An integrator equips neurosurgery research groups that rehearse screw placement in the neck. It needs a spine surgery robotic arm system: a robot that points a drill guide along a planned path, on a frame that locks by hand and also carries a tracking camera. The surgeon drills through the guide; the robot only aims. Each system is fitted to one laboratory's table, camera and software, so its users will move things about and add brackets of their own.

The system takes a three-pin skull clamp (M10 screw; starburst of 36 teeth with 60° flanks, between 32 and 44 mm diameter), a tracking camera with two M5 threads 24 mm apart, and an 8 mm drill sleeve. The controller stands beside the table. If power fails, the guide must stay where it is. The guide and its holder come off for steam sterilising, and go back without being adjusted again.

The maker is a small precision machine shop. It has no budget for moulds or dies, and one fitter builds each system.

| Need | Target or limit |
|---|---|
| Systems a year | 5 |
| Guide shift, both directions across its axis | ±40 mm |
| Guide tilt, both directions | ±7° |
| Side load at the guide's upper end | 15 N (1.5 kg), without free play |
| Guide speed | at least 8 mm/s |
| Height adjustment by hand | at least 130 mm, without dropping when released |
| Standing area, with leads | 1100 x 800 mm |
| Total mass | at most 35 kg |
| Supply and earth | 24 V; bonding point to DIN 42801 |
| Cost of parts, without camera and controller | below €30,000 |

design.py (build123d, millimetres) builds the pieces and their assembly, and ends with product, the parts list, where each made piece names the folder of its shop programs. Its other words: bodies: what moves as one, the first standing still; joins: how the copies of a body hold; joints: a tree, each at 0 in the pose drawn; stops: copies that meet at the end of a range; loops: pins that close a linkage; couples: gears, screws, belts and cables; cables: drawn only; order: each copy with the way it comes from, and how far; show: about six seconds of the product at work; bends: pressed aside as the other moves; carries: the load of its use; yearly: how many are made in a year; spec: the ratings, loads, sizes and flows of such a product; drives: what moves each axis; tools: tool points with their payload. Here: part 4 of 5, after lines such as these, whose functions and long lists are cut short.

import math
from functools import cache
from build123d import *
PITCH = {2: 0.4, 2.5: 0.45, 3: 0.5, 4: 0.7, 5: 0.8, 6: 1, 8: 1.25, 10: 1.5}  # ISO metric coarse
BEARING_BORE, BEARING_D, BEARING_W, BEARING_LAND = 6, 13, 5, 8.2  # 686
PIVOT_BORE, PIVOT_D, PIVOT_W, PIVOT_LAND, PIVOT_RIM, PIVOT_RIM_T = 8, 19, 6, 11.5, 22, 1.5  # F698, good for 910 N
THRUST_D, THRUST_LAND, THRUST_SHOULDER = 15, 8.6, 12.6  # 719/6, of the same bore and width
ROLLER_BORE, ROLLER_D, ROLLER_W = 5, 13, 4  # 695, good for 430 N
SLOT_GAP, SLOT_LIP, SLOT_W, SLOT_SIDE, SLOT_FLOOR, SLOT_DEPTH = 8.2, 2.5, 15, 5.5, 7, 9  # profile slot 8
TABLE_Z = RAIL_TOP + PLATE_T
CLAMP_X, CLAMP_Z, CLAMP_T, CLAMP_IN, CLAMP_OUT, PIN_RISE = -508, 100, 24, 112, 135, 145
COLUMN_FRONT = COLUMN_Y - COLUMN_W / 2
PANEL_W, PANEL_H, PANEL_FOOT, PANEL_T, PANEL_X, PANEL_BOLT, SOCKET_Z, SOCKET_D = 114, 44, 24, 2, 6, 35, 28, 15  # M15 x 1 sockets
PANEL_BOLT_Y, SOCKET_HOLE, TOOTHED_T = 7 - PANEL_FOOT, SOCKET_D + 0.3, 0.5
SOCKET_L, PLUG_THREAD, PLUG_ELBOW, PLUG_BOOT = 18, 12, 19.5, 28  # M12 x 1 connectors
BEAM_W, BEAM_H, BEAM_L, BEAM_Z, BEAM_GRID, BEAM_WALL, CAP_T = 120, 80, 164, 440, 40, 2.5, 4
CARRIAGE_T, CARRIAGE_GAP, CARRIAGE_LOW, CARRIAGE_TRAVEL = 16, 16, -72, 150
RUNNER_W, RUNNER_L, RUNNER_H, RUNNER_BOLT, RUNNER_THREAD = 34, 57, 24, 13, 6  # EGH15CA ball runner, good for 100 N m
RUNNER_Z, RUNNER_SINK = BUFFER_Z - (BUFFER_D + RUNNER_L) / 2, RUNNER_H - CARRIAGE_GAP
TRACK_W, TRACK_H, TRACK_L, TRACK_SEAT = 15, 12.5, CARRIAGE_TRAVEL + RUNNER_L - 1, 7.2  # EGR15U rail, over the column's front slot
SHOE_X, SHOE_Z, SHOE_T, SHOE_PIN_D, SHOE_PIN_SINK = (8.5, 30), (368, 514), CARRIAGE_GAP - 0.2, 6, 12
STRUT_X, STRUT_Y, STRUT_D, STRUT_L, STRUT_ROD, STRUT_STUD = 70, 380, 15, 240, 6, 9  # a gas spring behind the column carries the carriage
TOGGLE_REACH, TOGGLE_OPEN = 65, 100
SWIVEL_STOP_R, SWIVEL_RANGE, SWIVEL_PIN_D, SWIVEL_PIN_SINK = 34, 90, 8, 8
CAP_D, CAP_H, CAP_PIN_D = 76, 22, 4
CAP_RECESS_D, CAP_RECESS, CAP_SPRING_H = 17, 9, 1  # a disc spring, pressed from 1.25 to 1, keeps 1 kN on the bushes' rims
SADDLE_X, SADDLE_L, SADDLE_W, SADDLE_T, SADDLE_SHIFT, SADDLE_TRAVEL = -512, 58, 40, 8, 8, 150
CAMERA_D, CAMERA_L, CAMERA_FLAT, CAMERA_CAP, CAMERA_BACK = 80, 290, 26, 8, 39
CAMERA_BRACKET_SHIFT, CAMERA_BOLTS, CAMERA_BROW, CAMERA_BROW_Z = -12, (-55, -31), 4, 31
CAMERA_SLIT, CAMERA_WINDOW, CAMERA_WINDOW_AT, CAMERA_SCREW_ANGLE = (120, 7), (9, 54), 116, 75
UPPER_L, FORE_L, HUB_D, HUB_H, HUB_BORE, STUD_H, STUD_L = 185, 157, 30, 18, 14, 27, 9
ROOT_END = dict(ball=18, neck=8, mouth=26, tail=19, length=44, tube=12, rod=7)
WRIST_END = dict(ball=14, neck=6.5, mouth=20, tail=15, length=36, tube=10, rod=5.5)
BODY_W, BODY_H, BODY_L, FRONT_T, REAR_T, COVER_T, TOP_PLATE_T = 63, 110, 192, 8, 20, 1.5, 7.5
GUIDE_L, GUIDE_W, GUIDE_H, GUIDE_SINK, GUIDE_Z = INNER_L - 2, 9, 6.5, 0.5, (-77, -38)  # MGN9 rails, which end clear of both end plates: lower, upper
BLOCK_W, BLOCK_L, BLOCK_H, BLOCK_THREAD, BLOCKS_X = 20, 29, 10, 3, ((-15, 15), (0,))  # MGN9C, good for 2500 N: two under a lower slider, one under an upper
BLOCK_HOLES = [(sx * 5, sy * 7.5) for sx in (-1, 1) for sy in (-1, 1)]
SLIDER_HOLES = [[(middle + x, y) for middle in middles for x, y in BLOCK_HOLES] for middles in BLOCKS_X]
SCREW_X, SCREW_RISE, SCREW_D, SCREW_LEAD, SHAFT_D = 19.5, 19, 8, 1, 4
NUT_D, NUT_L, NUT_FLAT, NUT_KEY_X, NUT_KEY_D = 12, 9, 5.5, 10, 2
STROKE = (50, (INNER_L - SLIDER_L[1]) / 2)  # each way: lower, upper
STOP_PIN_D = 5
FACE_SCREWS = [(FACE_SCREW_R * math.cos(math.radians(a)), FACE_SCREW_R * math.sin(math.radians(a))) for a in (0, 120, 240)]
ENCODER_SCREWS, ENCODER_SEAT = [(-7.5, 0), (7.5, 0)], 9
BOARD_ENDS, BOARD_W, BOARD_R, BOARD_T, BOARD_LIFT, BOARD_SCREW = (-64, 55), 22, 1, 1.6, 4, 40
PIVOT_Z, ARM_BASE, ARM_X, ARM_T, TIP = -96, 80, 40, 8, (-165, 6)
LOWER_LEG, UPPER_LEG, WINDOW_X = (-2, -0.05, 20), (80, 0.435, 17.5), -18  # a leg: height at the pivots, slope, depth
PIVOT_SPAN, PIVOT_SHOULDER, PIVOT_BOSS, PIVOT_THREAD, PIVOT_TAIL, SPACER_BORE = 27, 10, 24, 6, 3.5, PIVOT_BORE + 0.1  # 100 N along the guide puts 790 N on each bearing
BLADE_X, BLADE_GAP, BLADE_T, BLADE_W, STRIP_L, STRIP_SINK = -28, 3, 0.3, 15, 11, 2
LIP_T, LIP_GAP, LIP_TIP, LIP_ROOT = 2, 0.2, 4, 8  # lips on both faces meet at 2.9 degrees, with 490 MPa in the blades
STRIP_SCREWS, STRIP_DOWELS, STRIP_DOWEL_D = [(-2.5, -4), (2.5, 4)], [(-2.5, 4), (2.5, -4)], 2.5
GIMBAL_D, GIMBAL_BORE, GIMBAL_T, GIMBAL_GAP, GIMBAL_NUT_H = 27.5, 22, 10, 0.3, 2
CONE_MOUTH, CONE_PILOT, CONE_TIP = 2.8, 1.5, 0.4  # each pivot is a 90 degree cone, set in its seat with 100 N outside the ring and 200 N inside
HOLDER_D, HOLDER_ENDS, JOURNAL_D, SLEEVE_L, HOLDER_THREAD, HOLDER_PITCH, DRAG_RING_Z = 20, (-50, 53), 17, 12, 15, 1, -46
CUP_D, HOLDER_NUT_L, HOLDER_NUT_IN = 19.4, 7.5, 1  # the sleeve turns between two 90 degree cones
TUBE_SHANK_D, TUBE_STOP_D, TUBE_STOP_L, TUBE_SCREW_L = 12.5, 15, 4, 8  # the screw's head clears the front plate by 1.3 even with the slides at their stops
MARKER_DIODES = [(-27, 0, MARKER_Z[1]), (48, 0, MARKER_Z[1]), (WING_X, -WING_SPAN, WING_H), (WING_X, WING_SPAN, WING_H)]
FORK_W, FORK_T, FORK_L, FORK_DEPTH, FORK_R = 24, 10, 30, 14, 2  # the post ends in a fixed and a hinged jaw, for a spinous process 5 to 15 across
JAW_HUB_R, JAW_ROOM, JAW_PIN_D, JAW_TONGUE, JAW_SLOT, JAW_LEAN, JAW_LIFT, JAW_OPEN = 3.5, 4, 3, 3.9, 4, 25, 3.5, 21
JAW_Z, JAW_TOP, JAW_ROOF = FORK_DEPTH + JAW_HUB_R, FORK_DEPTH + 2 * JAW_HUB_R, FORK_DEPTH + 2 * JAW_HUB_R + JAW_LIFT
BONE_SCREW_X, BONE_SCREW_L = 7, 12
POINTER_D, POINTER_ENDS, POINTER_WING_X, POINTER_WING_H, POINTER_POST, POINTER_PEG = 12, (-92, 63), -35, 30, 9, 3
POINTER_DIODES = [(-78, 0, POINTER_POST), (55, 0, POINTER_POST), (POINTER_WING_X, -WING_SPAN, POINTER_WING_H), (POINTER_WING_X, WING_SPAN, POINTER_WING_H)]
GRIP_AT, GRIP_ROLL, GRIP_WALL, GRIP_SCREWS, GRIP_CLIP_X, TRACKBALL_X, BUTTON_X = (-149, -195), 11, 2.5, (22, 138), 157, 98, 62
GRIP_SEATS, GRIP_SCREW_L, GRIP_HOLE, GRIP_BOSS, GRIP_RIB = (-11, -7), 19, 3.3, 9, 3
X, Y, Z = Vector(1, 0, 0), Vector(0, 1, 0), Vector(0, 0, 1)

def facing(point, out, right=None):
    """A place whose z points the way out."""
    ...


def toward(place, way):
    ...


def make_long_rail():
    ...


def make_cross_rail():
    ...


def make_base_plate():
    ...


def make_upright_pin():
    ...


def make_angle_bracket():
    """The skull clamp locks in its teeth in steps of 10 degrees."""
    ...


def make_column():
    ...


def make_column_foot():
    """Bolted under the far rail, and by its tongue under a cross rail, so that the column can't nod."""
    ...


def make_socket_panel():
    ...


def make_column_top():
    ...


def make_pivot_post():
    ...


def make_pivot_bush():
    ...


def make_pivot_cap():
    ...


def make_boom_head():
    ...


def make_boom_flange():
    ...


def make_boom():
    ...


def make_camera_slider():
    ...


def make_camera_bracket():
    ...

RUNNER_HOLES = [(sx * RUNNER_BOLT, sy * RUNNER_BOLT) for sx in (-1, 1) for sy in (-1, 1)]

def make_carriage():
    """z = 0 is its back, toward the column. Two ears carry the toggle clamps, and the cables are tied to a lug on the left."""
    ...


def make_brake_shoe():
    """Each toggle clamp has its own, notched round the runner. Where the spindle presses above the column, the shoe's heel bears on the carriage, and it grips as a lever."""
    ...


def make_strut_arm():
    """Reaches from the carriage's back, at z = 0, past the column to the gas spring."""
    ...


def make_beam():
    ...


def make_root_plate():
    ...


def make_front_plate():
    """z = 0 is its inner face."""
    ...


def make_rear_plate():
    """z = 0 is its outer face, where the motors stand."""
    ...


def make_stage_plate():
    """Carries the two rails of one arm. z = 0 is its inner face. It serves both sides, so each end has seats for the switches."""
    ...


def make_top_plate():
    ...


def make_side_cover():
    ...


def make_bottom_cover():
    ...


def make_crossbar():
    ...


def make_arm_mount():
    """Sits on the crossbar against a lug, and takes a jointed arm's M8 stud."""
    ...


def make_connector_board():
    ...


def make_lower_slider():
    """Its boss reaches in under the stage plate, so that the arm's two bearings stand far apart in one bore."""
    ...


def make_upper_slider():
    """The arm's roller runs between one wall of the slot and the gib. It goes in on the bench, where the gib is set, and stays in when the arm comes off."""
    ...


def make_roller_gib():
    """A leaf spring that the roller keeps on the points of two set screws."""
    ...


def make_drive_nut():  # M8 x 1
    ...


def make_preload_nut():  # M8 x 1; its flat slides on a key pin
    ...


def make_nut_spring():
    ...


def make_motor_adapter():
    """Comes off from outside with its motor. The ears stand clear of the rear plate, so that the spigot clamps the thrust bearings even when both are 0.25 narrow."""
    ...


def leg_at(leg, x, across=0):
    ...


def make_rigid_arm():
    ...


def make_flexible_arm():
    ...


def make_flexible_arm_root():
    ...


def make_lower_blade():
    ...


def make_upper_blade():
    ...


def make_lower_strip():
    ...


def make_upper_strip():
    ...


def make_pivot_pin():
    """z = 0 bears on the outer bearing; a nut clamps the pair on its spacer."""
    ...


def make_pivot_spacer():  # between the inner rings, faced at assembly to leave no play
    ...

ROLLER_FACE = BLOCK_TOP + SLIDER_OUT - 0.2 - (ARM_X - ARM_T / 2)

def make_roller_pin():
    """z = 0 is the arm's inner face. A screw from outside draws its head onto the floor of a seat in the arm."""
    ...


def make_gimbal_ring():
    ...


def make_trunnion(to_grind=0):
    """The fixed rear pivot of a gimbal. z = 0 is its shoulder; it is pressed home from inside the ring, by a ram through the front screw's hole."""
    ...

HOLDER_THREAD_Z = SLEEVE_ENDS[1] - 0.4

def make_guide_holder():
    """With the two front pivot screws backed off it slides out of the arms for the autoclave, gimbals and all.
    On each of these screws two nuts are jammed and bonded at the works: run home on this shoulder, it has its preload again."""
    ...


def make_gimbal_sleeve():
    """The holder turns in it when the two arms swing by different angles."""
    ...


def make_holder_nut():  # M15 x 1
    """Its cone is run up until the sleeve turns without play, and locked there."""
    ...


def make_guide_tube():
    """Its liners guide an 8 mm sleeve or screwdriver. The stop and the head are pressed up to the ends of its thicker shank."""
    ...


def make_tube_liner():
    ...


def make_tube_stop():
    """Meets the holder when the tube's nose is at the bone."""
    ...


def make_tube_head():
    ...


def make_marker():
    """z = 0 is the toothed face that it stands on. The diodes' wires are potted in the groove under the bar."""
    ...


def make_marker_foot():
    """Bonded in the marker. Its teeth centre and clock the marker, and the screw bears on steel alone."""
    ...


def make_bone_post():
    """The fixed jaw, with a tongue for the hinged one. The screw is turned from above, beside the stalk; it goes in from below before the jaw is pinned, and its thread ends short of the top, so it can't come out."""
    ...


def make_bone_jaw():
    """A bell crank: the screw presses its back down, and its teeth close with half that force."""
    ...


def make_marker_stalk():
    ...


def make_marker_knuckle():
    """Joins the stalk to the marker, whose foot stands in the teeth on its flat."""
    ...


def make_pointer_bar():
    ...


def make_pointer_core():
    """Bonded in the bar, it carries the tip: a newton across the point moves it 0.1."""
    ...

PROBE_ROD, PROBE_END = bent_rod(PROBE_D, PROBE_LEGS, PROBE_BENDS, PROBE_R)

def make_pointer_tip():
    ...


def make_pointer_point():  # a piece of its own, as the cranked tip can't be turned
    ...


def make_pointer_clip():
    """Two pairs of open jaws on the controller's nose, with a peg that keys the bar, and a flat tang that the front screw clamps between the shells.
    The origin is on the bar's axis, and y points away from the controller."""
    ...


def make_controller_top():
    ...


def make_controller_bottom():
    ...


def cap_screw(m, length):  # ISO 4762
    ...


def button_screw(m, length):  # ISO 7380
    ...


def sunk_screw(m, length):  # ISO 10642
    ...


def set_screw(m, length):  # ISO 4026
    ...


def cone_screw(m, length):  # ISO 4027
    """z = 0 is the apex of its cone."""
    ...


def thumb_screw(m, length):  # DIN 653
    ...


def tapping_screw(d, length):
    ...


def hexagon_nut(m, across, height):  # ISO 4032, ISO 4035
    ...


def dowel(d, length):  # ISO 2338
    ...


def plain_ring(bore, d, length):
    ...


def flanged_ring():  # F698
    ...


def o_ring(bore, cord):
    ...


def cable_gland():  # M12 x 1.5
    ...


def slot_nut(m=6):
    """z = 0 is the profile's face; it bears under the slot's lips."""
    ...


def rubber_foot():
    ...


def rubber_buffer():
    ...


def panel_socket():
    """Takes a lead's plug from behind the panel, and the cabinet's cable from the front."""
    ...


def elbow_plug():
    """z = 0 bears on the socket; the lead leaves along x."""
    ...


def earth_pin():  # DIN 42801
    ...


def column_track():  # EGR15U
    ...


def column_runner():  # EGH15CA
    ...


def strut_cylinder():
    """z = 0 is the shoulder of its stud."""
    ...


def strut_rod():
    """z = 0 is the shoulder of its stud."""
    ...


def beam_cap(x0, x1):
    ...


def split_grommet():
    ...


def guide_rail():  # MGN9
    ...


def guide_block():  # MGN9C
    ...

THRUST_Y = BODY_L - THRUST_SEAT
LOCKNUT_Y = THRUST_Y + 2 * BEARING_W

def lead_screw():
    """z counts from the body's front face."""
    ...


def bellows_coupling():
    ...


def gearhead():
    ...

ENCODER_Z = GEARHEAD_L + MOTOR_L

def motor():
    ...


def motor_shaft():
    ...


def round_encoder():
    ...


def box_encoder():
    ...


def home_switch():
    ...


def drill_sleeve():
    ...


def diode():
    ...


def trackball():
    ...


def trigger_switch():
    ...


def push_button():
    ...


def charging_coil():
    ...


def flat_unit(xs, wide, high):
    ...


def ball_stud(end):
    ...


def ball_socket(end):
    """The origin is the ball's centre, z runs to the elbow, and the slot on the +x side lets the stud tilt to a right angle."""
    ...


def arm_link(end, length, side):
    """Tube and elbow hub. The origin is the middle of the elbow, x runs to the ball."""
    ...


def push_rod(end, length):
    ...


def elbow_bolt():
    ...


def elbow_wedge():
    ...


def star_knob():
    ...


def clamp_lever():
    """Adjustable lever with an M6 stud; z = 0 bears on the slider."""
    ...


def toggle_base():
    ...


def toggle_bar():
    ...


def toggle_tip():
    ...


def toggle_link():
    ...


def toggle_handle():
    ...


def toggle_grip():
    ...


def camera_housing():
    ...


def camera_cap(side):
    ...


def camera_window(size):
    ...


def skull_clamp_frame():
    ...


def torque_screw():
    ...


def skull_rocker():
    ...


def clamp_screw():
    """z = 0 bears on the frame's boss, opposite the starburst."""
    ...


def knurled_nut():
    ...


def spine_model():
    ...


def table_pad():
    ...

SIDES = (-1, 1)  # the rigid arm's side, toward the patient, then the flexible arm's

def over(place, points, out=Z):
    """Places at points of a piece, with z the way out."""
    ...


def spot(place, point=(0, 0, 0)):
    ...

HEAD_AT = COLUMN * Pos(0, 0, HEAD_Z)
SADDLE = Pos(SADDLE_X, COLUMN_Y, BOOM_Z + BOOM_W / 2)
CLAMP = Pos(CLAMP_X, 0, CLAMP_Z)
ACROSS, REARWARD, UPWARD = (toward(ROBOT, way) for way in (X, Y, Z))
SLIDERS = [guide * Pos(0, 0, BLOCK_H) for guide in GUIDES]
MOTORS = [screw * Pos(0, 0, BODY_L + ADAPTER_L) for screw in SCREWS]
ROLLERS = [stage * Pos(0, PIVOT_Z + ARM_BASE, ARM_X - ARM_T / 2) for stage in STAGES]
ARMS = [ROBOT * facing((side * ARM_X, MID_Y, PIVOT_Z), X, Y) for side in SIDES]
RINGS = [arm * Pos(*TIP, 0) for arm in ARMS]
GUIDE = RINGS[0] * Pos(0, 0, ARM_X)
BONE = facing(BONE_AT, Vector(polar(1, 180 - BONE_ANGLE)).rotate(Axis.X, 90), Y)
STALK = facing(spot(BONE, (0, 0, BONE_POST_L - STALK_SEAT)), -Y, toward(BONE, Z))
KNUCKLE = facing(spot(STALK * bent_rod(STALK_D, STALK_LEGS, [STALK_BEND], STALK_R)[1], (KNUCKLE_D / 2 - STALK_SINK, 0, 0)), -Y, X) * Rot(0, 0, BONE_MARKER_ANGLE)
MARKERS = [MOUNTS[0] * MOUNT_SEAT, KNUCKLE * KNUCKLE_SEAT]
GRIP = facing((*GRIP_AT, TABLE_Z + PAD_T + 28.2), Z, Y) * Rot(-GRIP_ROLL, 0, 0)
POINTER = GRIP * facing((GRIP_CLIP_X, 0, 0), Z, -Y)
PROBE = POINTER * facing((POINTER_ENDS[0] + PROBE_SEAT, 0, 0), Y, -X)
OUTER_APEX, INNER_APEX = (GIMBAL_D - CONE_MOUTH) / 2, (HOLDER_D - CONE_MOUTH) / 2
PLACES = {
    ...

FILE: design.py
    "Infrared diode": [marker * Pos(p) for marker in MARKERS for p in MARKER_DIODES] + [POINTER * Pos(p) for p in POINTER_DIODES],
    "Marker knuckle": [KNUCKLE],
    "Marker stalk": [STALK],
    "Bone post": [BONE],
    "Bone screw": [BONE * Pos(BONE_SCREW_X, 0, JAW_TOP + BONE_SCREW_L)],
    "Bone jaw": [BONE],
    "Jaw pin": [BONE * facing((0, -FORK_T / 2, JAW_Z), Y)],
    "Pointer bar": [POINTER],
    "Pointer core": [POINTER * facing((POINTER_ENDS[0], 0, 0), X)],
    "Pointer tip": [PROBE],
    "Pointer point": [PROBE * PROBE_END * facing((0, 0, 0), X)],
    "Pointer clip": [POINTER],
    "Controller bottom": [GRIP],
    "Controller top": [GRIP],
    "Controller screw": over(GRIP, [(x, 0, z) for x, z in zip(GRIP_SCREWS, GRIP_SEATS)], -Z),
    "Trackball": [GRIP * Pos(TRACKBALL_X, 0, 0)],
    "Controller button": [GRIP * Pos(BUTTON_X, 0, 0)],
    "Controller switch": [GRIP],
    "Controller cell": [GRIP],
    "Controller coil": [GRIP],
    "Controller radio": [GRIP],
    "Table pad": [Pos(0, 0, TABLE_Z)],
    "Spine model": [Pos(0, 0, 0)],
}


def copies(name, piece):
    return [place * piece for place in PLACES[name]]


if __name__ == "__main__":
    assembly = Compound(children=[
        *copies("Long rail", make_long_rail()),  # Long rail
        *copies("Cross rail", make_cross_rail()),  # Cross rail
        *copies("Frame washer", plain_ring(8.4, 24, 2)),  # Frame washer
        *copies("Frame screw", cap_screw(8, 45)),  # Frame screw
        *copies("Plate nut", slot_nut()),  # Plate nut
        *copies("Base plate", make_base_plate()),  # Base plate
        *copies("Plate screw", sunk_screw(6, 14)),  # Plate screw
        *copies("Foot nut", slot_nut()),  # Foot nut
        *copies("Rubber foot", rubber_foot()),  # Rubber foot
        *copies("Upright nut", slot_nut()),  # Upright nut
        *copies("Upright pin", make_upright_pin()),  # Upright pin
        *copies("Angle bracket", make_angle_bracket()),  # Angle bracket
        *copies("Bracket screw", cap_screw(8, 25)),  # Bracket screw
        *copies("Bracket washer", plain_ring(8.4, 16, 1.6)),  # Bracket washer
        *copies("Bracket nut", hexagon_nut(8, 13, 6.8)),  # Bracket nut
        *copies("Skull clamp", skull_clamp_frame()),  # Skull clamp
        *copies("Torque screw", torque_screw()),  # Torque screw
        *copies("Pin rocker", skull_rocker()),  # Pin rocker
        *copies("Clamp screw", clamp_screw()),  # Clamp screw
        *copies("Clamp nut", knurled_nut()),  # Clamp nut
        *copies("Column foot", make_column_foot()),  # Column foot
        *copies("Foot screw", sunk_screw(6, 20)),  # Foot screw
        *copies("Column", make_column()),  # Column
        *copies("Column screw", sunk_screw(8, 30)),  # Column screw
        *copies("Socket panel", make_socket_panel()),  # Socket panel
        *copies("Panel washer", plain_ring(4.3, 8, TOOTHED_T)),  # Panel washer
        *copies("Panel screw", button_screw(4, 10)),  # Panel screw
        *copies("Camera socket", panel_socket()),  # Camera socket
        *copies("Robot socket", panel_socket()),  # Robot socket
        *copies("Marker socket", panel_socket()),  # Marker socket
        *copies("Vertebra socket", panel_socket()),  # Vertebra socket
        *copies("Pointer socket", panel_socket()),  # Pointer socket
        *copies("Socket washer", plain_ring(SOCKET_HOLE, 21, TOOTHED_T)),  # Socket washer
        *copies("Socket nut", hexagon_nut(SOCKET_D, 17, 2.5)),  # Socket nut
        *copies("Camera plug", elbow_plug()),  # Camera plug
        *copies("Robot plug", elbow_plug()),  # Robot plug
        *copies("Marker plug", elbow_plug()),  # Marker plug
        *copies("Vertebra plug", elbow_plug()),  # Vertebra plug
        *copies("Pointer plug", elbow_plug()),  # Pointer plug
        *copies("Earth pin", earth_pin()),  # Earth pin
        *copies("Stop nut", slot_nut()),  # Stop nut
        *copies("Stop screw", set_screw(6, 6)),  # Stop screw
        *copies("Track", column_track()),  # Track
        *copies("Track nut", slot_nut(4)),  # Track nut
        *copies("Track screw", cap_screw(4, 14)),  # Track screw
        *copies("Buffer", rubber_buffer()),  # Buffer
        *copies("Column top", make_column_top()),  # Column top
        *copies("Pivot post", make_pivot_post()),  # Pivot post
        *copies("Post screw", cap_screw(6, 20)),  # Post screw
        *copies("Swivel pin", dowel(SWIVEL_PIN_D, 14)),  # Swivel pin
        *copies("Cap pin", dowel(CAP_PIN_D, 12)),  # Cap pin
        *copies("Pivot cap", make_pivot_cap()),  # Pivot cap
        *copies("Cap spring", plain_ring(8.2, 16, CAP_SPRING_H)),  # Cap spring
        *copies("Cap screw", cap_screw(8, 25)),  # Cap screw
        *copies("Boom head", make_boom_head()),  # Boom head
        *copies("Pivot bush", make_pivot_bush()),  # Pivot bush
        *copies("Boom flange", make_boom_flange()),  # Boom flange
        *copies("Flange screw", cap_screw(6, 20)),  # Flange screw
        *copies("Boom", make_boom()),  # Boom
        *copies("Boom screw", sunk_screw(8, 25)),  # Boom screw
        *copies("Camera slider", make_camera_slider()),  # Camera slider
        *copies("Slider nut", slot_nut()),  # Slider nut
        *copies("Clamp lever", clamp_lever()),  # Clamp lever
        *copies("Camera bracket", make_camera_bracket()),  # Camera bracket
        *copies("Camera screw", cap_screw(5, 12)),  # Camera screw
        *copies("Camera housing", camera_housing()),  # Camera housing
        *copies("Camera near cap", camera_cap(-1)),  # Camera near cap
        *copies("Camera far cap", camera_cap(1)),  # Camera far cap
        *copies("Camera slit", camera_window(CAMERA_SLIT)),  # Camera slit
        *copies("Camera window", camera_window(CAMERA_WINDOW)),  # Camera window
        *copies("Carriage", make_carriage()),  # Carriage
        *copies("Runner", column_runner()),  # Runner
        *copies("Runner screw", cap_screw(4, 10)),  # Runner screw
        *copies("Shoe pin", dowel(SHOE_PIN_D, 24)),  # Shoe pin
        *copies("Brake shoe", make_brake_shoe()),  # Brake shoe
        *copies("Strut arm", make_strut_arm()),  # Strut arm
        *copies("Strut screw", cap_screw(5, 25)),  # Strut screw

        *copies("Strut cylinder", strut_cylinder()),  # Strut cylinder
        *copies("Strut rod", strut_rod()),  # Strut rod
        *copies("Beam", make_beam()),  # Beam
        *copies("Beam screw", sunk_screw(8, 30)),  # Beam screw
        *copies("Narrow cap", beam_cap(-BEAM_W / 2, BEAM_GRID - BEAM_W / 2)),  # Narrow cap
        *copies("Wide cap", beam_cap(BEAM_GRID - BEAM_W / 2, BEAM_W / 2)),  # Wide cap
        *copies("Root plate", make_root_plate()),  # Root plate
        *copies("Root nut", slot_nut()),  # Root nut
        *copies("Root screw", cap_screw(6, 12)),  # Root screw
        *copies("Toggle base", toggle_base()),  # Toggle base
        *copies("Toggle bar", toggle_bar()),  # Toggle bar
        *copies("Toggle tip", toggle_tip()),  # Toggle tip
        *copies("Toggle link", toggle_link()),  # Toggle link
        *copies("Toggle handle", toggle_handle()),  # Toggle handle
        *copies("Toggle grip", toggle_grip()),  # Toggle grip
        *copies("Toggle screw", cap_screw(4, 10)),  # Toggle screw
        *copies("Root ball", ball_stud(ROOT_END)),  # Root ball
        *copies("Root socket", ball_socket(ROOT_END)),  # Root socket
        *copies("Upper link", arm_link(ROOT_END, UPPER_L, -1)),  # Upper link
        *copies("Upper push rod", push_rod(ROOT_END, UPPER_L)),  # Upper push rod
        *copies("Fore link", arm_link(WRIST_END, FORE_L, 1)),  # Fore link
        *copies("Fore push rod", push_rod(WRIST_END, FORE_L)),  # Fore push rod
        *copies("Wrist socket", ball_socket(WRIST_END)),  # Wrist socket
        *copies("Wrist ball", ball_stud(WRIST_END)),  # Wrist ball
        *copies("Elbow bolt", elbow_bolt()),  # Elbow bolt
        *copies("Elbow wedge", elbow_wedge()),  # Elbow wedge
        *copies("Star knob", star_knob()),  # Star knob
        *copies("Front plate", make_front_plate()),  # Front plate
        *copies("Rear plate", make_rear_plate()),  # Rear plate
        *copies("Stage plate", make_stage_plate()),  # Stage plate
        *copies("Front screw", cap_screw(3, 12)),  # Front screw
        *copies("Rear screw", cap_screw(3, 16)),  # Rear screw
        *copies("Crossbar", make_crossbar()),  # Crossbar
        *copies("Arm mount", make_arm_mount()),  # Arm mount
        *copies("Lug screw", cap_screw(4, 12)),  # Lug screw
        *copies("Top plate", make_top_plate()),  # Top plate
        *copies("Side cover", make_side_cover()),  # Side cover
        *copies("Bottom cover", make_bottom_cover()),  # Bottom cover
        *copies("Cover screw", button_screw(3, 6)),  # Cover screw
        *copies("Bottom screw", button_screw(3, 6)),  # Bottom screw
        *copies("Guide rail", guide_rail()),  # Guide rail
        *copies("Guide block", guide_block()),  # Guide block
        *copies("Upper rail", guide_rail()),  # Upper rail
        *copies("Upper block", guide_block()),  # Upper block
        *copies("Rail screw", cap_screw(3, 8)),  # Rail screw
        *copies("Stop pin", dowel(STOP_PIN_D, 14)),  # Stop pin
        *copies("Home switch", home_switch()),  # Home switch
        *copies("Switch screw", cap_screw(2, 6)),  # Switch screw
        *copies("Lower slider", make_lower_slider()),  # Lower slider
        *copies("Upper slider", make_upper_slider()),  # Upper slider
        *copies("Slider screw", cap_screw(3, 8)),  # Slider screw
        *copies("Roller gib", make_roller_gib()),  # Roller gib
        *copies("Gib screw", cone_screw(2.5, 8)),  # Gib screw
        *copies("Drive nut", make_drive_nut()),  # Drive nut
        *copies("Preload nut", make_preload_nut()),  # Preload nut
        *copies("Nut spring", make_nut_spring()),  # Nut spring
        *copies("Nut key", dowel(NUT_KEY_D, 18)),  # Nut key
        *copies("Lead screw", lead_screw()),  # Lead screw
        *copies("Thrust inner ring", plain_ring(BEARING_BORE, THRUST_LAND, BEARING_W)),  # Thrust inner ring
        *copies("Thrust outer ring", plain_ring(THRUST_LAND + 0.4, THRUST_D, BEARING_W)),  # Thrust outer ring
        *copies("Bearing inner ring", plain_ring(BEARING_BORE, BEARING_LAND, BEARING_W)),  # Bearing inner ring
        *copies("Bearing outer ring", plain_ring(BEARING_LAND + 0.4, BEARING_D, BEARING_W)),  # Bearing outer ring
        *copies("Locknut", hexagon_nut(5, 8, 2.5)),  # Locknut
        *copies("Coupling", bellows_coupling()),  # Coupling
        *copies("Motor adapter", make_motor_adapter()),  # Motor adapter
        *copies("Adapter screw", cap_screw(3, 10)),  # Adapter screw
        *copies("Face screw", cap_screw(2, 20)),  # Face screw
        *copies("Gearhead", gearhead()),  # Gearhead
        *copies("Motor", motor()),  # Motor
        *copies("Motor shaft", motor_shaft()),  # Motor shaft
        *copies("Box encoder", box_encoder()),  # Box encoder
        *copies("Round encoder", round_encoder()),  # Round encoder
        *copies("Encoder screw", cap_screw(2, 12)),  # Encoder screw
        *copies("Connector board", make_connector_board()),  # Connector board
        *copies("Board spacer", plain_ring(2.7, 5, BOARD_LIFT)),  # Board spacer
        *copies("Board screw", cap_screw(2.5, 10)),  # Board screw
        *copies("Cable gland", cable_gland()),  # Cable gland
        *copies("Lead grommet", split_grommet()),  # Lead grommet
        *copies("Pivot pin", make_pivot_pin()),  # Pivot pin
        *copies("Pivot inner ring", plain_ring(PIVOT_BORE, PIVOT_LAND, PIVOT_W)),  # Pivot inner ring
        *copies("Pivot outer ring", flanged_ring()),  # Pivot outer ring
        *copies("Pivot spacer", make_pivot_spacer()),  # Pivot spacer
        *copies("Pivot nut", hexagon_nut(PIVOT_THREAD, 10, 3)),  # Pivot nut
        *copies("Pivot screw", cap_screw(3, 6)),  # Pivot screw
        *copies("Roller pin", make_roller_pin()),  # Roller pin
        *copies("Roller", plain_ring(ROLLER_BORE, ROLLER_D, ROLLER_W)),  # Roller
        *copies("Roller screw", cap_screw(3, 6)),  # Roller screw
        *copies("Rigid arm", make_rigid_arm()),  # Rigid arm
        *copies("Flexible arm root", make_flexible_arm_root()),  # Flexible arm root
        *copies("Flexible arm", make_flexible_arm()),  # Flexible arm
        *copies("Lower blade", make_lower_blade()),  # Lower blade
        *copies("Upper blade", make_upper_blade()),  # Upper blade
        *copies("Lower strip", make_lower_strip()),  # Lower strip
        *copies("Upper strip", make_upper_strip()),  # Upper strip
        *copies("Blade screw", cap_screw(2, 6)),  # Blade screw
        *copies("Blade dowel", dowel(STRIP_DOWEL_D, ARM_T)),  # Blade dowel
        *copies("Gimbal ring", make_gimbal_ring()),  # Gimbal ring
        *copies("Trunnion", make_trunnion()),  # Trunnion
        *copies("Gimbal screw", cone_screw(4, 12)),  # Gimbal screw
        *copies("Gimbal nut", hexagon_nut(4, 7, GIMBAL_NUT_H)),  # Gimbal nut
        *copies("Ring screw", cone_screw(3, 5)),  # Ring screw
        *copies("Guide holder", make_guide_holder()),  # Guide holder
        *copies("Gimbal sleeve", make_gimbal_sleeve()),  # Gimbal sleeve
        *copies("Holder nut", make_holder_nut()),  # Holder nut
        *copies("Drag ring", o_ring(11.5, 1.5)),  # Drag ring
        *copies("Guide tube", make_guide_tube()),  # Guide tube
        *copies("Tube stop", make_tube_stop()),  # Tube stop
        *copies("Tube screw", thumb_screw(4, TUBE_SCREW_L)),  # Tube screw
        *copies("Tube head", make_tube_head()),  # Tube head
        *copies("Tube liner", make_tube_liner()),  # Tube liner
        *copies("Drill sleeve", drill_sleeve()),  # Drill sleeve
        *copies("Marker", make_marker()),  # Marker
        *copies("Marker foot", make_marker_foot()),  # Marker foot
        *copies("Marker screw", cap_screw(4, 18)),  # Marker screw
        *copies("Infrared diode", diode()),  # Infrared diode
        *copies("Marker knuckle", make_marker_knuckle()),  # Marker knuckle
        *copies("Marker stalk", make_marker_stalk()),  # Marker stalk
        *copies("Bone post", make_bone_post()),  # Bone post
        *copies("Bone screw", set_screw(5, BONE_SCREW_L)),  # Bone screw
        *copies("Bone jaw", make_bone_jaw()),  # Bone jaw
        *copies("Jaw pin", dowel(JAW_PIN_D, FORK_T)),  # Jaw pin
        *copies("Pointer bar", make_pointer_bar()),  # Pointer bar
        *copies("Pointer core", make_pointer_core()),  # Pointer core
        *copies("Pointer tip", make_pointer_tip()),  # Pointer tip
        *copies("Pointer point", make_pointer_point()),  # Pointer point
        *copies("Pointer clip", make_pointer_clip()),  # Pointer clip
        *copies("Controller bottom", make_controller_bottom()),  # Controller bottom
        *copies("Controller top", make_controller_top()),  # Controller top
        *copies("Controller screw", tapping_screw(2.9, GRIP_SCREW_L)),  # Controller screw
        *copies("Trackball", trackball()),  # Trackball
        *copies("Controller button", push_button()),  # Controller button
        *copies("Controller switch", trigger_switch()),  # Controller switch
        *copies("Controller cell", flat_unit((32, 72), 25, 7)),  # Controller cell
        *copies("Controller coil", charging_coil()),  # Controller coil
        *copies("Controller radio", flat_unit((78, 114), 22, 5)),  # Controller radio
        *copies("Table pad", table_pad()),  # Table pad
        *copies("Spine model", spine_model()),  # Spine model
    ])


# ================================================================ the product
ANODISED, STEEL, DARK_STEEL, BLACK = "aluminium", "stainless steel", "blackened steel", "black plastic"
JOINTED_ARM = "articulated arm 340 with central lock and M8 studs, holds 25 N m"
TOGGLE_CLAMP = "horizontal toggle clamp 1 kN with rubber-tipped spindle"
SKULL_CLAMP = "three-pin skull clamp"
TRACKER = "infrared tracking camera with three line sensors, USB 5 V 0.5 A"
BALL_GUIDES = [f"miniature ball guide MGN9C, {blocks} on a rail {GUIDE_L} long, preloaded" for blocks in ("two blocks", "one block")]
COLUMN_GUIDE = f"ball guide EGH15CA on a rail EGR15U {TRACK_L} long, preloaded"
GAS_SPRING = "gas spring 6/15, stroke 200, 80 N, with 20 N of friction, M6 studs"
THRUST_BEARING = "angular contact ball bearing 719/6, 6 x 15 x 5, of a pair matched back to back with light preload"
FLANGED_BEARING = "flanged ball bearing F698ZZ, 8 x 19 x 6"
SERVO = "DC servo gearmotor 22 mm, 24 V 14 W, 11400 rpm under load, planetary 19:1, with rear shaft"


def made(folder, material, finish, **more):
    return {"folder": folder, "material": material, "finish": finish, **more}


def bought(name, finish=None, grams=None, **more):
    return {key: value for key, value in {"bought": name, "finish": finish, "grams": grams, **more}.items() if value is not None}


def thread(male, d, start, end, pitch=None):
    return {"male": male, "d": d, "pitch": pitch or PITCH[d], "from": start, "to": end}


def socket_for(coding):
    return bought(f"screened M12 panel feed-through, {coding}, M15 x 1", "nickel", 20,
                  threads=[thread(True, SOCKET_D, (0, 0, 0), (0, 0, -SOCKET_L), 1), thread(False, PLUG_THREAD, (0, 0, -SOCKET_L), (0, 0, 8.5 - SOCKET_L), 1)])


def plug_for(coding):
    return bought(f"screened M12 elbow plug, {coding}", BLACK, 16, threads=[thread(True, PLUG_THREAD, (0, 0, 0), (0, 0, -7.5), 1)])


def cone_point(m, length):
    return bought(f"hardened set screw with cone point ISO 4027, M{m} x {length}", STEEL, round(0.005 * m**2 * length, 1), threads=[thread(True, m, (0, 0, m / 2), (0, 0, length + CONE_TIP / 2))])


CODINGS = {"Camera": "B-coded, 5 ways, 4 A", "Robot": "A-coded, 8 ways, 2 A", "Marker": "D-coded, 4 ways, 4 A", "Vertebra": "T-coded, 4 ways, 12 A", "Pointer": "L-coded, 4 ways, 16 A"}
PIECES = {
    "Long rail": made("long_rail", "aluminium 6063-T6", ANODISED),
    "Cross rail": made("cross_rail", "aluminium 6063-T6", ANODISED),
    "Frame washer": bought("large washer ISO 7093, 8.4 x 24 x 2", STEEL, 6),
    "Frame screw": bought("ISO4762 M8x45", STEEL),
    "Plate nut": bought("slot nut 8, M6", "zinc steel", 9, threads=[thread(False, 6, (0, 0, -SLOT_LIP), (0, 0, 0.6 - SLOT_DEPTH))]),
    "Base plate": made("base_plate", "aluminium 5052-H32", ANODISED),
    "Plate screw": bought("ISO10642 M6x14", STEEL),
    "Foot nut": bought("slot nut 8, M6", "zinc steel", 9, threads=[thread(False, 6, (0, 0, -SLOT_LIP), (0, 0, 0.6 - SLOT_DEPTH))]),
    "Rubber foot": bought("rubber foot 26 x 12 with M6 stud", "black rubber", 12, threads=[thread(True, 6, (0, 0, 0), (0, 0, -8))]),
    "Upright nut": bought("slot nut 8, M6", "zinc steel", 9, threads=[thread(False, 6, (0, 0, -SLOT_LIP), (0, 0, 0.6 - SLOT_DEPTH))]),
    "Upright pin": made("upright_pin", "stainless steel 303", STEEL, threads=[thread(True, 6, (0, 0, -2), (0, 0, -8))]),
    "Angle bracket": made("angle_bracket", "aluminium 6061-T6", ANODISED),
    "Bracket screw": bought("ISO4762 M8x25", STEEL),
    "Bracket washer": bought("ISO7089 M8", STEEL),
    "Bracket nut": bought("ISO4032 M8", STEEL),
    "Skull clamp": bought(SKULL_CLAMP, ANODISED, 1350, threads=[thread(False, 16, (0, -CLAMP_OUT - 2, PIN_RISE), (0, 2 - CLAMP_IN, PIN_RISE), 2)]),
    "Torque screw": bought(SKULL_CLAMP, STEEL, 160, threads=[thread(True, 16, (0, -148, PIN_RISE), (0, -90, PIN_RISE), 2)]),
    "Pin rocker": bought(SKULL_CLAMP, STEEL, 190),
    "Clamp screw": bought("star screw M10 x 87", STEEL, 190, threads=[thread(True, 10, (0, 0, -60), (0, 0, -87))]),
    "Clamp nut": bought("knurled nut M10, 38 across", STEEL, 90, threads=[thread(False, 10, (0, 0, 0), (0, 0, 12))]),
    "Column foot": made("column_foot", "aluminium 6061-T6", ANODISED),
    "Foot screw": bought("ISO10642 M6x20", STEEL),
    "Column": made("column", "aluminium 6063-T6", ANODISED),
    "Column screw": bought("ISO10642 M8x30", STEEL),
    "Socket panel": made("socket_panel", "aluminium 5052-H32", ANODISED),
    "Panel screw": bought("ISO7380 M4x10", STEEL),
    "Panel washer": bought("toothed washer DIN 6798 A, 4.3 x 8 x 0.5", STEEL, 0.1),
    **{f"{user} socket": socket_for(coding) for user, coding in CODINGS.items()},
    **{f"{user} plug": plug_for(coding) for user, coding in CODINGS.items()},
    "Socket washer": bought("toothed washer 15.3 x 21 x 0.5", STEEL, 0.6),
    "Earth pin": bought("equipotential earth pin DIN 42801, M6", "nickel", 9, threads=[thread(True, 6, (0, 0, 0), (0, 0, -10))]),
    "Socket nut": bought("panel nut M15 x 1", "chrome", 2, threads=[thread(False, SOCKET_D, (0, 0, 0), (0, 0, 2.5), 1)]),
    "Stop nut": bought("slot nut 8, M6", "zinc steel", 9, threads=[thread(False, 6, (0, 0, -SLOT_LIP), (0, 0, 0.6 - SLOT_DEPTH))]),
    "Stop screw": bought("ISO4026 M6x6"),
    "Track": bought(COLUMN_GUIDE, STEEL, 258),
    "Track nut": bought("slot nut 8, M4", "zinc steel", 10, threads=[thread(False, 4, (0, 0, -SLOT_LIP), (0, 0, 0.6 - SLOT_DEPTH))]),
    "Track screw": bought("ISO4762 M4x14", STEEL),
    "Buffer": bought("rubber buffer 15 x 20 with M6 stud", "black rubber", 7, threads=[thread(True, 6, (0, 0, 0), (0, 0, -8))]),
    "Column top": made("column_top", "aluminium 6061-T6", ANODISED),
    "Pivot post": made("pivot_post", "aluminium 6061-T6", ANODISED),
    "Post screw": bought("ISO4762 M6x20", STEEL),
    "Swivel pin": bought("ISO2338 8x14"),
    "Cap pin": bought("ISO2338 4x12"),
    "Pivot cap": made("pivot_cap", "aluminium 6061-T6", "polished aluminium"),
    "Cap spring": bought("disc spring DIN 2093 A16, 16 x 8.2 x 0.9", DARK_STEEL, 1),
    "Cap screw": bought("ISO4762 M8x25", STEEL),
    "Boom head": made("boom_head", "aluminium 6061-T6", ANODISED),
    "Pivot bush": made("pivot_bush", "acetal (POM)", "light grey plastic"),
    "Boom flange": made("boom_flange", "aluminium 6061-T6", ANODISED),
    "Flange screw": bought("ISO4762 M6x20", DARK_STEEL),
    "Boom": made("boom", "aluminium 6063-T6", ANODISED),
    "Boom screw": bought("ISO10642 M8x25", STEEL),
    "Camera slider": made("camera_slider", "aluminium 6061-T6", ANODISED),
    "Slider nut": bought("slot nut 8, M6", "zinc steel", 9, threads=[thread(False, 6, (0, 0, -SLOT_LIP), (0, 0, 0.6 - SLOT_DEPTH))]),
    "Clamp lever": bought("adjustable clamp lever M6 x 50", "black paint", 85, threads=[thread(True, 6, (0, 0, 0), (0, 0, -50))]),
    "Camera bracket": made("camera_bracket", "aluminium 6061-T6", ANODISED),
    "Camera screw": bought("ISO4762 M5x12", STEEL),
    "Camera housing": bought(TRACKER, "#b4b5b2 paint", 980, threads=[thread(False, 5, (CAMERA_BRACKET_SHIFT + x, 0, CAMERA_BACK), (CAMERA_BRACKET_SHIFT + x, 0, CAMERA_BACK - 9)) for x in CAMERA_BOLTS]),
    "Camera near cap": bought(TRACKER, "white plastic", 45),
    "Camera far cap": bought(TRACKER, "white plastic", 45),
    "Camera slit": bought(TRACKER, "dark grey plastic", 3),
    "Camera window": bought(TRACKER, "dark grey plastic", 2),
    "Carriage": made("carriage", "aluminium 6061-T6", ANODISED),
    "Runner": bought(COLUMN_GUIDE, STEEL, 150, threads=[thread(False, 4, (x, y, RUNNER_H), (x, y, RUNNER_H - RUNNER_THREAD)) for x, y in RUNNER_HOLES]),
    "Runner screw": bought("ISO4762 M4x10", STEEL),
    "Shoe pin": bought("ISO2338 6x24"),
    "Brake shoe": made("brake_shoe", "aluminium 6061-T6", ANODISED),
    "Strut arm": made("strut_arm", "aluminium 6061-T6", ANODISED),
    "Strut screw": bought("ISO4762 M5x25", STEEL),
    "Strut cylinder": bought(GAS_SPRING, "black paint", 105, threads=[thread(True, 6, (0, 0, 0), (0, 0, STRUT_STUD))]),
    "Strut rod": bought(GAS_SPRING, "chrome", 55, threads=[thread(True, 6, (0, 0, 0), (0, 0, -STRUT_STUD))]),
    "Beam": made("beam", "aluminium 6063-T6", ANODISED),
    "Beam screw": bought("ISO10642 M8x30", STEEL),
    "Narrow cap": bought("profile end cap 80 x 40", BLACK, 14, material="PA6"),
    "Wide cap": bought("profile end cap 80 x 80", BLACK, 28, material="PA6"),
    "Root plate": made("root_plate", "aluminium 6061-T6", ANODISED),
    "Root nut": bought("slot nut 8, M6", "zinc steel", 9, threads=[thread(False, 6, (0, 0, -SLOT_LIP), (0, 0, 0.6 - SLOT_DEPTH))]),
    "Root screw": bought("ISO4762 M6x12", STEEL),
    "Toggle base": bought(TOGGLE_CLAMP, "zinc steel", 55),
    "Toggle bar": bought(TOGGLE_CLAMP, "zinc steel", 75),
    "Toggle tip": bought(TOGGLE_CLAMP, "black rubber", 2, material="rubber CR"),
    "Toggle link": bought(TOGGLE_CLAMP, "zinc steel", 9),
    "Toggle handle": bought(TOGGLE_CLAMP, "zinc steel", 50),
    "Toggle grip": bought(TOGGLE_CLAMP, "#c4141c plastic", 14),
    "Toggle screw": bought("ISO4762 M4x10", DARK_STEEL),
    "Root ball": bought(JOINTED_ARM, STEEL, 38, threads=[thread(True, 8, (0, 0, 0), (0, 0, -STUD_L))]),
    "Root socket": bought(JOINTED_ARM, STEEL, 95),
    "Upper link": bought(JOINTED_ARM, STEEL, 150),
    "Upper push rod": bought(JOINTED_ARM, STEEL, 50),
    "Fore link": bought(JOINTED_ARM, STEEL, 125),
    "Fore push rod": bought(JOINTED_ARM, STEEL, 27),
    "Wrist socket": bought(JOINTED_ARM, STEEL, 45),
    "Wrist ball": bought(JOINTED_ARM, STEEL, 26, threads=[thread(True, 8, (0, 0, 0), (0, 0, -STUD_L))]),
    "Elbow bolt": bought(JOINTED_ARM, STEEL, 28, threads=[thread(True, 8, (0, 0, HUB_H), (0, 0, 36))]),
    "Elbow wedge": bought(JOINTED_ARM, STEEL, 12),
    "Star knob": bought(JOINTED_ARM, BLACK, 25, threads=[thread(False, 8, (0, 0, HUB_H + 2), (0, 0, HUB_H + 21))]),
    "Front plate": made("front_plate", "aluminium 6061-T6", ANODISED),
    "Rear plate": made("rear_plate", "aluminium 6061-T6", ANODISED),
    "Stage plate": made("stage_plate", "aluminium 6061-T6", ANODISED),
    "Front screw": bought("ISO4762 M3x12", DARK_STEEL),
    "Rear screw": bought("ISO4762 M3x16", DARK_STEEL),
    "Crossbar": made("crossbar", "aluminium 6063-T6", ANODISED),
    "Arm mount": made("arm_mount", "aluminium 6061-T6", ANODISED),
    "Lug screw": bought("ISO4762 M4x12", DARK_STEEL),
    "Top plate": made("top_plate", "aluminium 6061-T6", ANODISED),
    "Side cover": made("side_cover", "aluminium 5052-H32", ANODISED),
    "Bottom cover": made("bottom_cover", "aluminium 5052-H32", ANODISED),
    "Cover screw": bought("ISO7380 M3x6", STEEL),
    "Bottom screw": bought("ISO7380 M3x6", STEEL),
    "Guide rail": bought(BALL_GUIDES[0], STEEL, 60),
    "Guide block": bought(BALL_GUIDES[0], STEEL, 16, threads=[thread(False, 3, (x, y, BLOCK_H), (x, y, BLOCK_H - BLOCK_THREAD)) for x, y in BLOCK_HOLES]),
    "Upper rail": bought(BALL_GUIDES[1], STEEL, 60),
    "Upper block": bought(BALL_GUIDES[1], STEEL, 16, threads=[thread(False, 3, (x, y, BLOCK_H), (x, y, BLOCK_H - BLOCK_THREAD)) for x, y in BLOCK_HOLES]),
    "Rail screw": bought("ISO4762 M3x8", STEEL),
    "Stop pin": bought("ISO2338 5x14"),
    "Home switch": bought("flat inductive proximity switch, sensing face in the middle, flush, range 1.5 mm, NPN, 24 V 10 mA", "#e0a020 plastic", 3),
    "Switch screw": bought("ISO4762 M2x6", STEEL),
    "Lower slider": made("lower_slider", "aluminium 7075-T6", "aluminium"),
    "Upper slider": made("upper_slider", "aluminium 7075-T6", "aluminium"),
    "Slider screw": bought("ISO4762 M3x8", STEEL),
    "Roller gib": made("roller_gib", "stainless spring steel 301", STEEL, flexible=True),
    "Gib screw": cone_point(2.5, 8),
    "Drive nut": made("drive_nut", "phosphor bronze", "bronze", threads=[thread(False, SCREW_D, (0, 0, 0), (0, 0, NUT_L), SCREW_LEAD)]),
    "Preload nut": made("preload_nut", "phosphor bronze", "bronze", threads=[thread(False, SCREW_D, (0, 0, 0), (0, 0, NUT_L), SCREW_LEAD)]),
    "Nut spring": made("nut_spring", "spring steel", DARK_STEEL),
    "Nut key": bought("ISO2338 2x18"),
    "Lead screw": bought("ground stainless lead screw 8 x 1 with machined ends", STEEL, 62, threads=[thread(True, SCREW_D, (0, 0, FRONT_T), (0, 0, THRUST_Y), SCREW_LEAD), thread(True, 5, (0, 0, LOCKNUT_Y - 1), (0, 0, LOCKNUT_Y + 4))]),
    "Thrust inner ring": bought(THRUST_BEARING, STEEL, 1),
    "Thrust outer ring": bought(THRUST_BEARING, STEEL, 3),
    "Bearing inner ring": bought("BEARING 686"),
    "Bearing outer ring": bought("BEARING 686"),
    "Locknut": bought("ISO4035 M5"),
    "Coupling": bought("bellows coupling 12 x 16 with clamp hubs, bores 4, 0.5 N m", STEEL, 6),
    "Motor adapter": made("motor_adapter", "aluminium 6061-T6", "black anodised aluminium"),
    "Adapter screw": bought("ISO4762 M3x10", STEEL),
    "Face screw": bought("ISO4762 M2x20", STEEL),
    "Gearhead": bought(SERVO, STEEL, 42, threads=[thread(False, 2, (x, y, 0), (x, y, 4)) for x, y in FACE_SCREWS]),
    "Motor": bought(SERVO, "black paint", 62, threads=[thread(False, 2, (x, y, ENCODER_Z), (x, y, ENCODER_Z - 4)) for x, y in ENCODER_SCREWS]),
    "Motor shaft": bought(SERVO, STEEL, 2),
    "Box encoder": bought("kit encoder for a 2 mm shaft, 512 lines, 5 V 40 mA, with plug housing", BLACK, 18),
    "Round encoder": bought("kit encoder for a 2 mm shaft, 512 lines, 5 V 40 mA, 26 across", BLACK, 10),
    "Encoder screw": bought("ISO4762 M2x12", DARK_STEEL),
    "Connector board": made("connector_board", "FR4", "green plastic"),
    "Board spacer": bought("nylon spacer 2.7 x 5 x 4", "white plastic", 0.1),
    "Board screw": bought("ISO4762 M2.5x10", STEEL),
    "Cable gland": bought("GLAND M12"),
    "Lead grommet": bought("split cable grommet 18 x 8 for four 3 mm leads", "black rubber", 1, material="rubber EPDM"),
    "Pivot pin": made("pivot_pin", "alloy steel 42CrMo4", "nickel", threads=[thread(True, PIVOT_THREAD, (0, 0, 0.1 - PIVOT_SPAN), (0, 0, -PIVOT_SPAN - PIVOT_TAIL))]),
    "Pivot inner ring": bought(FLANGED_BEARING, STEEL, 2),
    "Pivot outer ring": bought(FLANGED_BEARING, STEEL, 6),
    "Pivot spacer": made("pivot_spacer", "stainless steel 303", STEEL),
    "Pivot nut": bought("ISO4035 M6"),
    "Pivot screw": bought("ISO4762 M3x6", DARK_STEEL),
    "Roller pin": made("roller_pin", "stainless steel 303", STEEL),
    "Roller": bought("BEARING 695"),
    "Roller screw": bought("ISO4762 M3x6", DARK_STEEL),
    "Rigid arm": made("rigid_arm", "aluminium 7075-T6", ANODISED),
    "Flexible arm root": made("flexible_arm_root", "aluminium 7075-T6", ANODISED),
    "Flexible arm": made("flexible_arm", "aluminium 7075-T6", ANODISED),
    "Lower blade": made("lower_blade", "stainless spring steel 301", STEEL, flexible=True),
    "Upper blade": made("upper_blade", "stainless spring steel 301", STEEL, flexible=True),
    "Lower strip": made("lower_strip", "aluminium 7075-T6", ANODISED),
    "Upper strip": made("upper_strip", "aluminium 7075-T6", ANODISED),
    "Blade screw": bought("ISO4762 M2x6", DARK_STEEL),
    "Blade dowel": bought("ISO2338 2.5x8"),
    "Gimbal ring": made("gimbal_ring", "stainless steel 303", STEEL),
    "Trunnion": made("trunnion", "stainless steel 420", STEEL),
    "Gimbal screw": cone_point(4, 12),
    "Gimbal nut": bought("ISO4035 M4", STEEL),
    "Ring screw": cone_point(3, 5),
    "Guide holder": made("guide_holder", "stainless steel 316", STEEL, threads=[thread(True, HOLDER_THREAD, (0, 0, HOLDER_THREAD_Z), (0, 0, HOLDER_ENDS[1]), HOLDER_PITCH)]),
    "Gimbal sleeve": made("gimbal_sleeve", "phosphor bronze", "chrome"),
    "Holder nut": made("holder_nut", "stainless steel 303", STEEL, threads=[thread(False, HOLDER_THREAD, (0, 0, 0), (0, 0, HOLDER_NUT_L), HOLDER_PITCH)]),
    "Drag ring": bought("ORING 11.5x1.5", "black rubber", material="rubber EPDM"),
    "Guide tube": made("guide_tube", "stainless steel 420", STEEL),
    "Tube stop": made("tube_stop", "stainless steel 316", STEEL),
    "Tube screw": bought("stainless knurled thumb screw DIN 653, M4 x 8", STEEL, 6, threads=[thread(True, 4, (0, 0, 0), (0, 0, -TUBE_SCREW_L))]),
    "Tube head": made("tube_head", "stainless steel 316", STEEL),
    "Tube liner": made("tube_liner", "stainless steel 316", STEEL),
    "Drill sleeve": bought("surgical drill sleeve 8 / 2.5 x 313, titanium", STEEL, 65),
    "Marker": made("marker", "PA12", BLACK),
    "Marker foot": made("marker_foot", "stainless steel 316", STEEL),
    "Marker screw": bought("ISO4762 M4x18", DARK_STEEL),
    "Infrared diode": bought("infrared diode 850 nm, 1.5 V 50 mA, in a 4 mm can", "dark grey plastic", 0.2),
    "Marker knuckle": made("marker_knuckle", "stainless steel 316", STEEL),
    "Marker stalk": made("marker_stalk", "stainless steel 316", STEEL),
    "Bone post": made("bone_post", "stainless steel 316", STEEL),
    "Bone screw": bought("ISO4026 M5x12", STEEL),
    "Bone jaw": made("bone_jaw", "stainless steel 316", STEEL),
    "Jaw pin": bought("ISO2338 3x10", STEEL),
    "Pointer bar": made("pointer_bar", "PA12", BLACK),
    "Pointer core": made("pointer_core", "stainless steel 316", STEEL),
    "Pointer tip": made("pointer_tip", "stainless steel 316", STEEL),
    "Pointer point": made("pointer_point", "stainless steel 420", STEEL),
    "Pointer clip": made("pointer_clip", "PA12", "#e9ead8 plastic"),
    "Controller bottom": made("controller_bottom", "PA12", "#e9ead8 plastic"),
    "Controller top": made("controller_top", "PA12", "#e9ead8 plastic"),
    "Controller screw": bought("TAPPING 2.9x19"),
    "Trackball": bought("trackball unit 22 mm, 3.3 V 10 mA", "#f2efdc plastic", 20),
    "Controller button": bought("sealed push button 12 mm, 24 V 0.1 A", "light grey plastic", 5),
    "Controller switch": bought("sealed enabling switch 30 x 20, 24 V 0.1 A", "black rubber", 7),
    "Controller cell": bought("lithium polymer cell 3.7 V 600 mAh with protection and thermistor", "aluminium", 13),
    "Controller coil": bought("wireless charging coil 24 mm, 5 V 0.3 A", "copper", 2),
    "Controller radio": bought("Bluetooth module with accelerometers, gyroscope and charger, 3.7 V 30 mA", "green plastic", 6),
    "Table pad": bought("foam table pad under a green drape", "#88e0b2 paint", 300, material="foam", prop=True),
    "Spine model": bought("life-size spine model with skull and pelvis", "#ece4cc plastic", 1900, material="PVC", prop=True),
}


def one(name, *numbers):
    return [f"{name}-{k}" for k in numbers]


def every(*names):
    return [f"{name}-{k + 1}" for name in names for k in range(len(PLACES[name]))]


def share(k, parts, *names):
    """The k-th of equal parts of each name's copies."""
    return [copy for name in names for copy in every(name)[k * len(PLACES[name]) // parts:(k + 1) * len(PLACES[name]) // parts]]


def place_of(copy):
    name, _, number = copy.rpartition("-")
    return PLACES[name][int(number) - 1]


DRIVES = ["rigid lower", "rigid upper", "flexible lower", "flexible upper"]
HOLDING_ARMS = ["near", "far", "camera"]
CLAMPS = ["upper", "lower"]
SLIDER_COPIES = ["Lower slider-1", "Upper slider-1", "Lower slider-2", "Upper slider-2"]
ENCODERS = ["Box encoder-1", "Round encoder-1", "Box encoder-2", "Round encoder-2"]
BLOCKS = [share(k, 2, name) for k in (0, 1) for name in ("Guide block", "Upper block")]
SLIDER_SCREWS = [screws for k in (0, 1) for side in [share(k, 2, "Slider screw")] for screws in (side[:len(SLIDER_HOLES[0])], side[len(SLIDER_HOLES[0]):])]
FRONT_STOPS, REAR_STOPS = one("Stop pin", 2, 3), one("Stop pin", 1, 4)
SOCKET_COPIES, PLUG_COPIES = (every(*[f"{user} {half}" for user in CODINGS]) for half in ("socket", "plug"))
CAMERA_COPIES = every("Camera housing", "Camera near cap", "Camera far cap", "Camera slit", "Camera window")
BLADE_COPIES = every("Lower blade", "Upper blade")

BODIES = {
    "frame": every("Base plate", "Column"),
    "torque screw": every("Torque screw"),
    "bone screw": every("Bone screw"),
    "bone jaw": every("Bone jaw", "Jaw pin"),
    "boom": every("Boom head", "Pivot bush", "Boom flange", "Flange screw", "Boom", "Boom screw") + one("Stop nut", 2, 3) + every("Stop screw"),
    "camera slider": every("Camera slider", "Slider nut") + ["Root ball-3"],
    "clamp lever": every("Clamp lever"),
    "camera": CAMERA_COPIES + every("Camera bracket", "Camera screw") + ["Wrist ball-3"],
    "carriage": every("Carriage", "Runner", "Runner screw", "Shoe pin", "Brake shoe", "Strut arm", "Strut screw", "Strut cylinder", "Beam", "Beam screw", "Narrow cap", "Wide cap", "Root plate", "Root nut", "Root screw",
                      "Toggle base", "Toggle screw") + one("Root ball", 1, 2),
    "robot": every("Front plate", "Rear plate", "Stage plate", "Front screw", "Rear screw", "Crossbar", "Arm mount", "Lug screw", "Top plate", "Side cover", "Bottom cover", "Cover screw", "Bottom screw",
                   "Guide rail", "Upper rail", "Rail screw", "Stop pin", "Home switch", "Switch screw", "Motor adapter", "Adapter screw", "Face screw", "Gearhead", "Motor", "Box encoder", "Round encoder", "Encoder screw",
                   "Connector board", "Board spacer", "Board screw", "Cable gland", "Lead grommet", "Thrust outer ring", "Bearing outer ring")
    + one("Wrist ball", 1, 2) + ["Marker-1", "Marker foot-1", "Marker screw-1"] + share(0, 3, "Infrared diode"),
    "rigid arm": every("Rigid arm") + share(0, 2, "Pivot pin", "Pivot inner ring", "Pivot spacer", "Pivot nut", "Pivot screw", "Roller pin", "Roller", "Roller screw", "Trunnion", "Gimbal screw", "Gimbal nut"),
    "flexible arm root": every("Flexible arm root") + share(1, 2, "Pivot pin", "Pivot inner ring", "Pivot spacer", "Pivot nut", "Pivot screw", "Roller pin", "Roller", "Roller screw", "Lower strip", "Upper strip", "Blade screw", "Blade dowel")
    + BLADE_COPIES,
    "flexible arm": every("Flexible arm") + share(0, 2, "Lower strip", "Upper strip", "Blade screw", "Blade dowel") + share(1, 2, "Trunnion", "Gimbal screw", "Gimbal nut"),
    "rigid gimbal": share(0, 2, "Gimbal ring", "Ring screw"),
    "flexible gimbal": share(1, 2, "Gimbal ring", "Ring screw"),
    "gimbal sleeve": every("Gimbal sleeve"),
    "guide holder": every("Guide holder", "Holder nut", "Drag ring"),
    "tube screw": every("Tube screw"),
    "guide tube": every("Guide tube", "Tube stop", "Tube head", "Tube liner", "Drill sleeve"),
}
for k, drive in enumerate(DRIVES):
    BODIES[f"{drive} slider"] = [SLIDER_COPIES[k], *BLOCKS[k], *SLIDER_SCREWS[k]] + share(k, 4, "Drive nut", "Preload nut", "Nut spring", "Nut key") + share(k // 2, 2, *(("Roller gib", "Gib screw") if k % 2 else ("Pivot outer ring",)))
    BODIES[f"{drive} screw"] = share(k, 4, "Lead screw", "Coupling", "Motor shaft", "Bearing inner ring") + one("Thrust inner ring", k + 1, k + 5) + one("Locknut", k + 1)
for k, arm in enumerate(HOLDING_ARMS):
    BODIES[f"{arm} upper arm"] = share(k, 3, "Upper link", "Root socket", "Upper push rod", "Elbow bolt")
    BODIES[f"{arm} forearm"] = share(k, 3, "Fore link", "Wrist socket", "Fore push rod", "Elbow wedge")
    BODIES[f"{arm} knob"] = share(k, 3, "Star knob")
for k, clamp in enumerate(CLAMPS):
    BODIES[f"{clamp} clamp bar"] = share(k, 2, "Toggle bar", "Toggle tip")
    BODIES[f"{clamp} clamp handle"] = share(k, 2, "Toggle handle", "Toggle grip")
    BODIES[f"{clamp} clamp link"] = share(k, 2, "Toggle link")


def joint(name, kind, on, moves, at, axis, span=None, **more):
    return {"name": name, "type": kind, "on": on, "moves": moves, "at": at, "axis": axis, **({"range": span} if span else {}), **more}


def ball_of(place):
    return spot(place, (0, 0, STUD_H))


SWING, TILT = 16, 7  # degrees each way; 14 of the swing move the guide by 40
BLADE_STOP = math.degrees(2 * LIP_GAP / ARM_T)  # reached only with the holder out; in work the blades bend 0.7 degrees
LOOSEN, UNCLAMP = 180, 360 * JAW_LIFT / PITCH[5]  # degrees of a knob or lever, and of the bone screw
READY = {"tube screw": LOOSEN, "tube feed.slide": 80}  # the tube is off the bone before the robot moves
UNTILTED = READY | {"tilt about y": 0, "tilt about z": 0}
BALL_RANGE = {"tilt": [-45, 45], "lean": [-45, 45], "turn": [-180, 180]}
CAMERA_RANGE = {"tilt": [-45, 45], "lean": [-12, 35], "turn": [-180, 30]}  # until the camera meets its own arm
ELBOW_RANGES = [[-200, 90], [-200, 90], [-200, 60]]
JOINTS, LOOPS, COUPLES = [], [], []
# An upper slide runs 17 further than a lower one, which it can only when its arm swings
for k, drive in enumerate(DRIVES):
    JOINTS += [joint(f"{drive} slide", "slide", "robot", f"{drive} slider", SLIDERS[k].position, REARWARD, [-STROKE[k % 2], STROKE[k % 2]], after=UNTILTED | {"rigid swing": 0}),
               joint(f"{drive} screw", "hinge", "robot", f"{drive} screw", MOTORS[k].position, REARWARD)]
    COUPLES += [{"follows": f"{drive} screw", "drive": f"{drive} slide", "ratio": -360 / SCREW_LEAD, "between": share(k, 4, "Lead screw", nut)} for nut in ("Drive nut", "Preload nut")]
for k, (side, body) in enumerate((("rigid", "rigid arm"), ("flexible", "flexible arm root"))):
    travel = {} if k else {"span": [-SWING, SWING], "after": UNTILTED}
    JOINTS.append(joint(f"{side} swing", "hinge", f"{side} lower slider", body, ARMS[k].position, ACROSS, **travel))
    LOOPS.append({"between": [f"{side} upper slider", body], "type": "slot", "along": UPWARD, "at": spot(ROLLERS[k], (0, 0, ROLLER_FACE - ROLLER_W / 2)), "axis": ACROSS})
JOINTS += [
    joint("tilt about y", "hinge", "rigid arm", "rigid gimbal", RINGS[0].position, REARWARD, [-TILT, TILT], after=READY),
    joint("tilt about z", "hinge", "rigid gimbal", "guide holder", RINGS[0].position, UPWARD, [-TILT, TILT], after=READY),
    joint("sleeve turn", "hinge", "guide holder", "gimbal sleeve", RINGS[1].position, ACROSS),
    joint("sleeve tilt", "hinge", "gimbal sleeve", "flexible gimbal", RINGS[1].position, UPWARD),
    joint("blades", "hinge", "flexible arm root", "flexible arm", spot(ARMS[1], (*leg_at(LOWER_LEG, BLADE_X), 0)), UPWARD, [-BLADE_STOP, BLADE_STOP], flexes="Lower blade-1"),
    joint("tube screw", "screw", "guide holder", "tube screw", GUIDE.position, REARWARD, [0, 2160], pitch=PITCH[4], comes_out=True),
    joint("tube feed", "turn-slide", "guide holder", "guide tube", GUIDE.position, ACROSS, [0, 190], after={"tube screw": LOOSEN}, comes_out=True, holds_by=["Tube screw-1", "Guide tube-1"]),
    joint("carriage", "slide", "frame", "carriage", (0, COLUMN_FRONT - TRACK_H / 2, RUNNER_Z), Z, [-CARRIAGE_TRAVEL, 0], after={f"{clamp} clamp": TOGGLE_OPEN for clamp in CLAMPS}, holds_by=["Brake shoe-1", "Column-1"]),
    joint("boom swivel", "hinge", "frame", "boom", HEAD_AT.position, Z, [-SWIVEL_RANGE, 0], holds_by=["Pivot cap-1", "Pivot bush-2"]),
    joint("camera slide", "slide", "boom", "camera slider", SADDLE.position, X, [0, SADDLE_TRAVEL], after={"clamp lever": LOOSEN}, holds_by=["Camera slider-1", "Boom-1"]),
    joint("clamp lever", "screw", "camera slider", "clamp lever", SADDLE.position, Z, [0, 2340], pitch=PITCH[6], comes_out=True),
    joint("skull pin", "screw", "frame", "torque screw", spot(CLAMP, (0, -CLAMP_OUT, PIN_RISE)), -Y, [0, 3600], pitch=2, comes_out=True),
    joint("bone screw", "screw", "frame", "bone screw", spot(BONE, (BONE_SCREW_X, 0, JAW_ROOF)), toward(BONE, Z), [0, UNCLAMP], pitch=PITCH[5]),
    joint("bone jaw", "hinge", "frame", "bone jaw", spot(BONE, (0, 0, JAW_Z)), -toward(BONE, Y), [0, JAW_OPEN], after={"bone screw": UNCLAMP}, holds_by=["Bone screw-1", "Bone jaw-1"]),
]
LOOPS += [{"between": ["flexible gimbal", "flexible arm"], "at": spot(RINGS[1], (side * (OUTER_APEX + 1), 0, 0)), "axis": REARWARD} for side in SIDES]
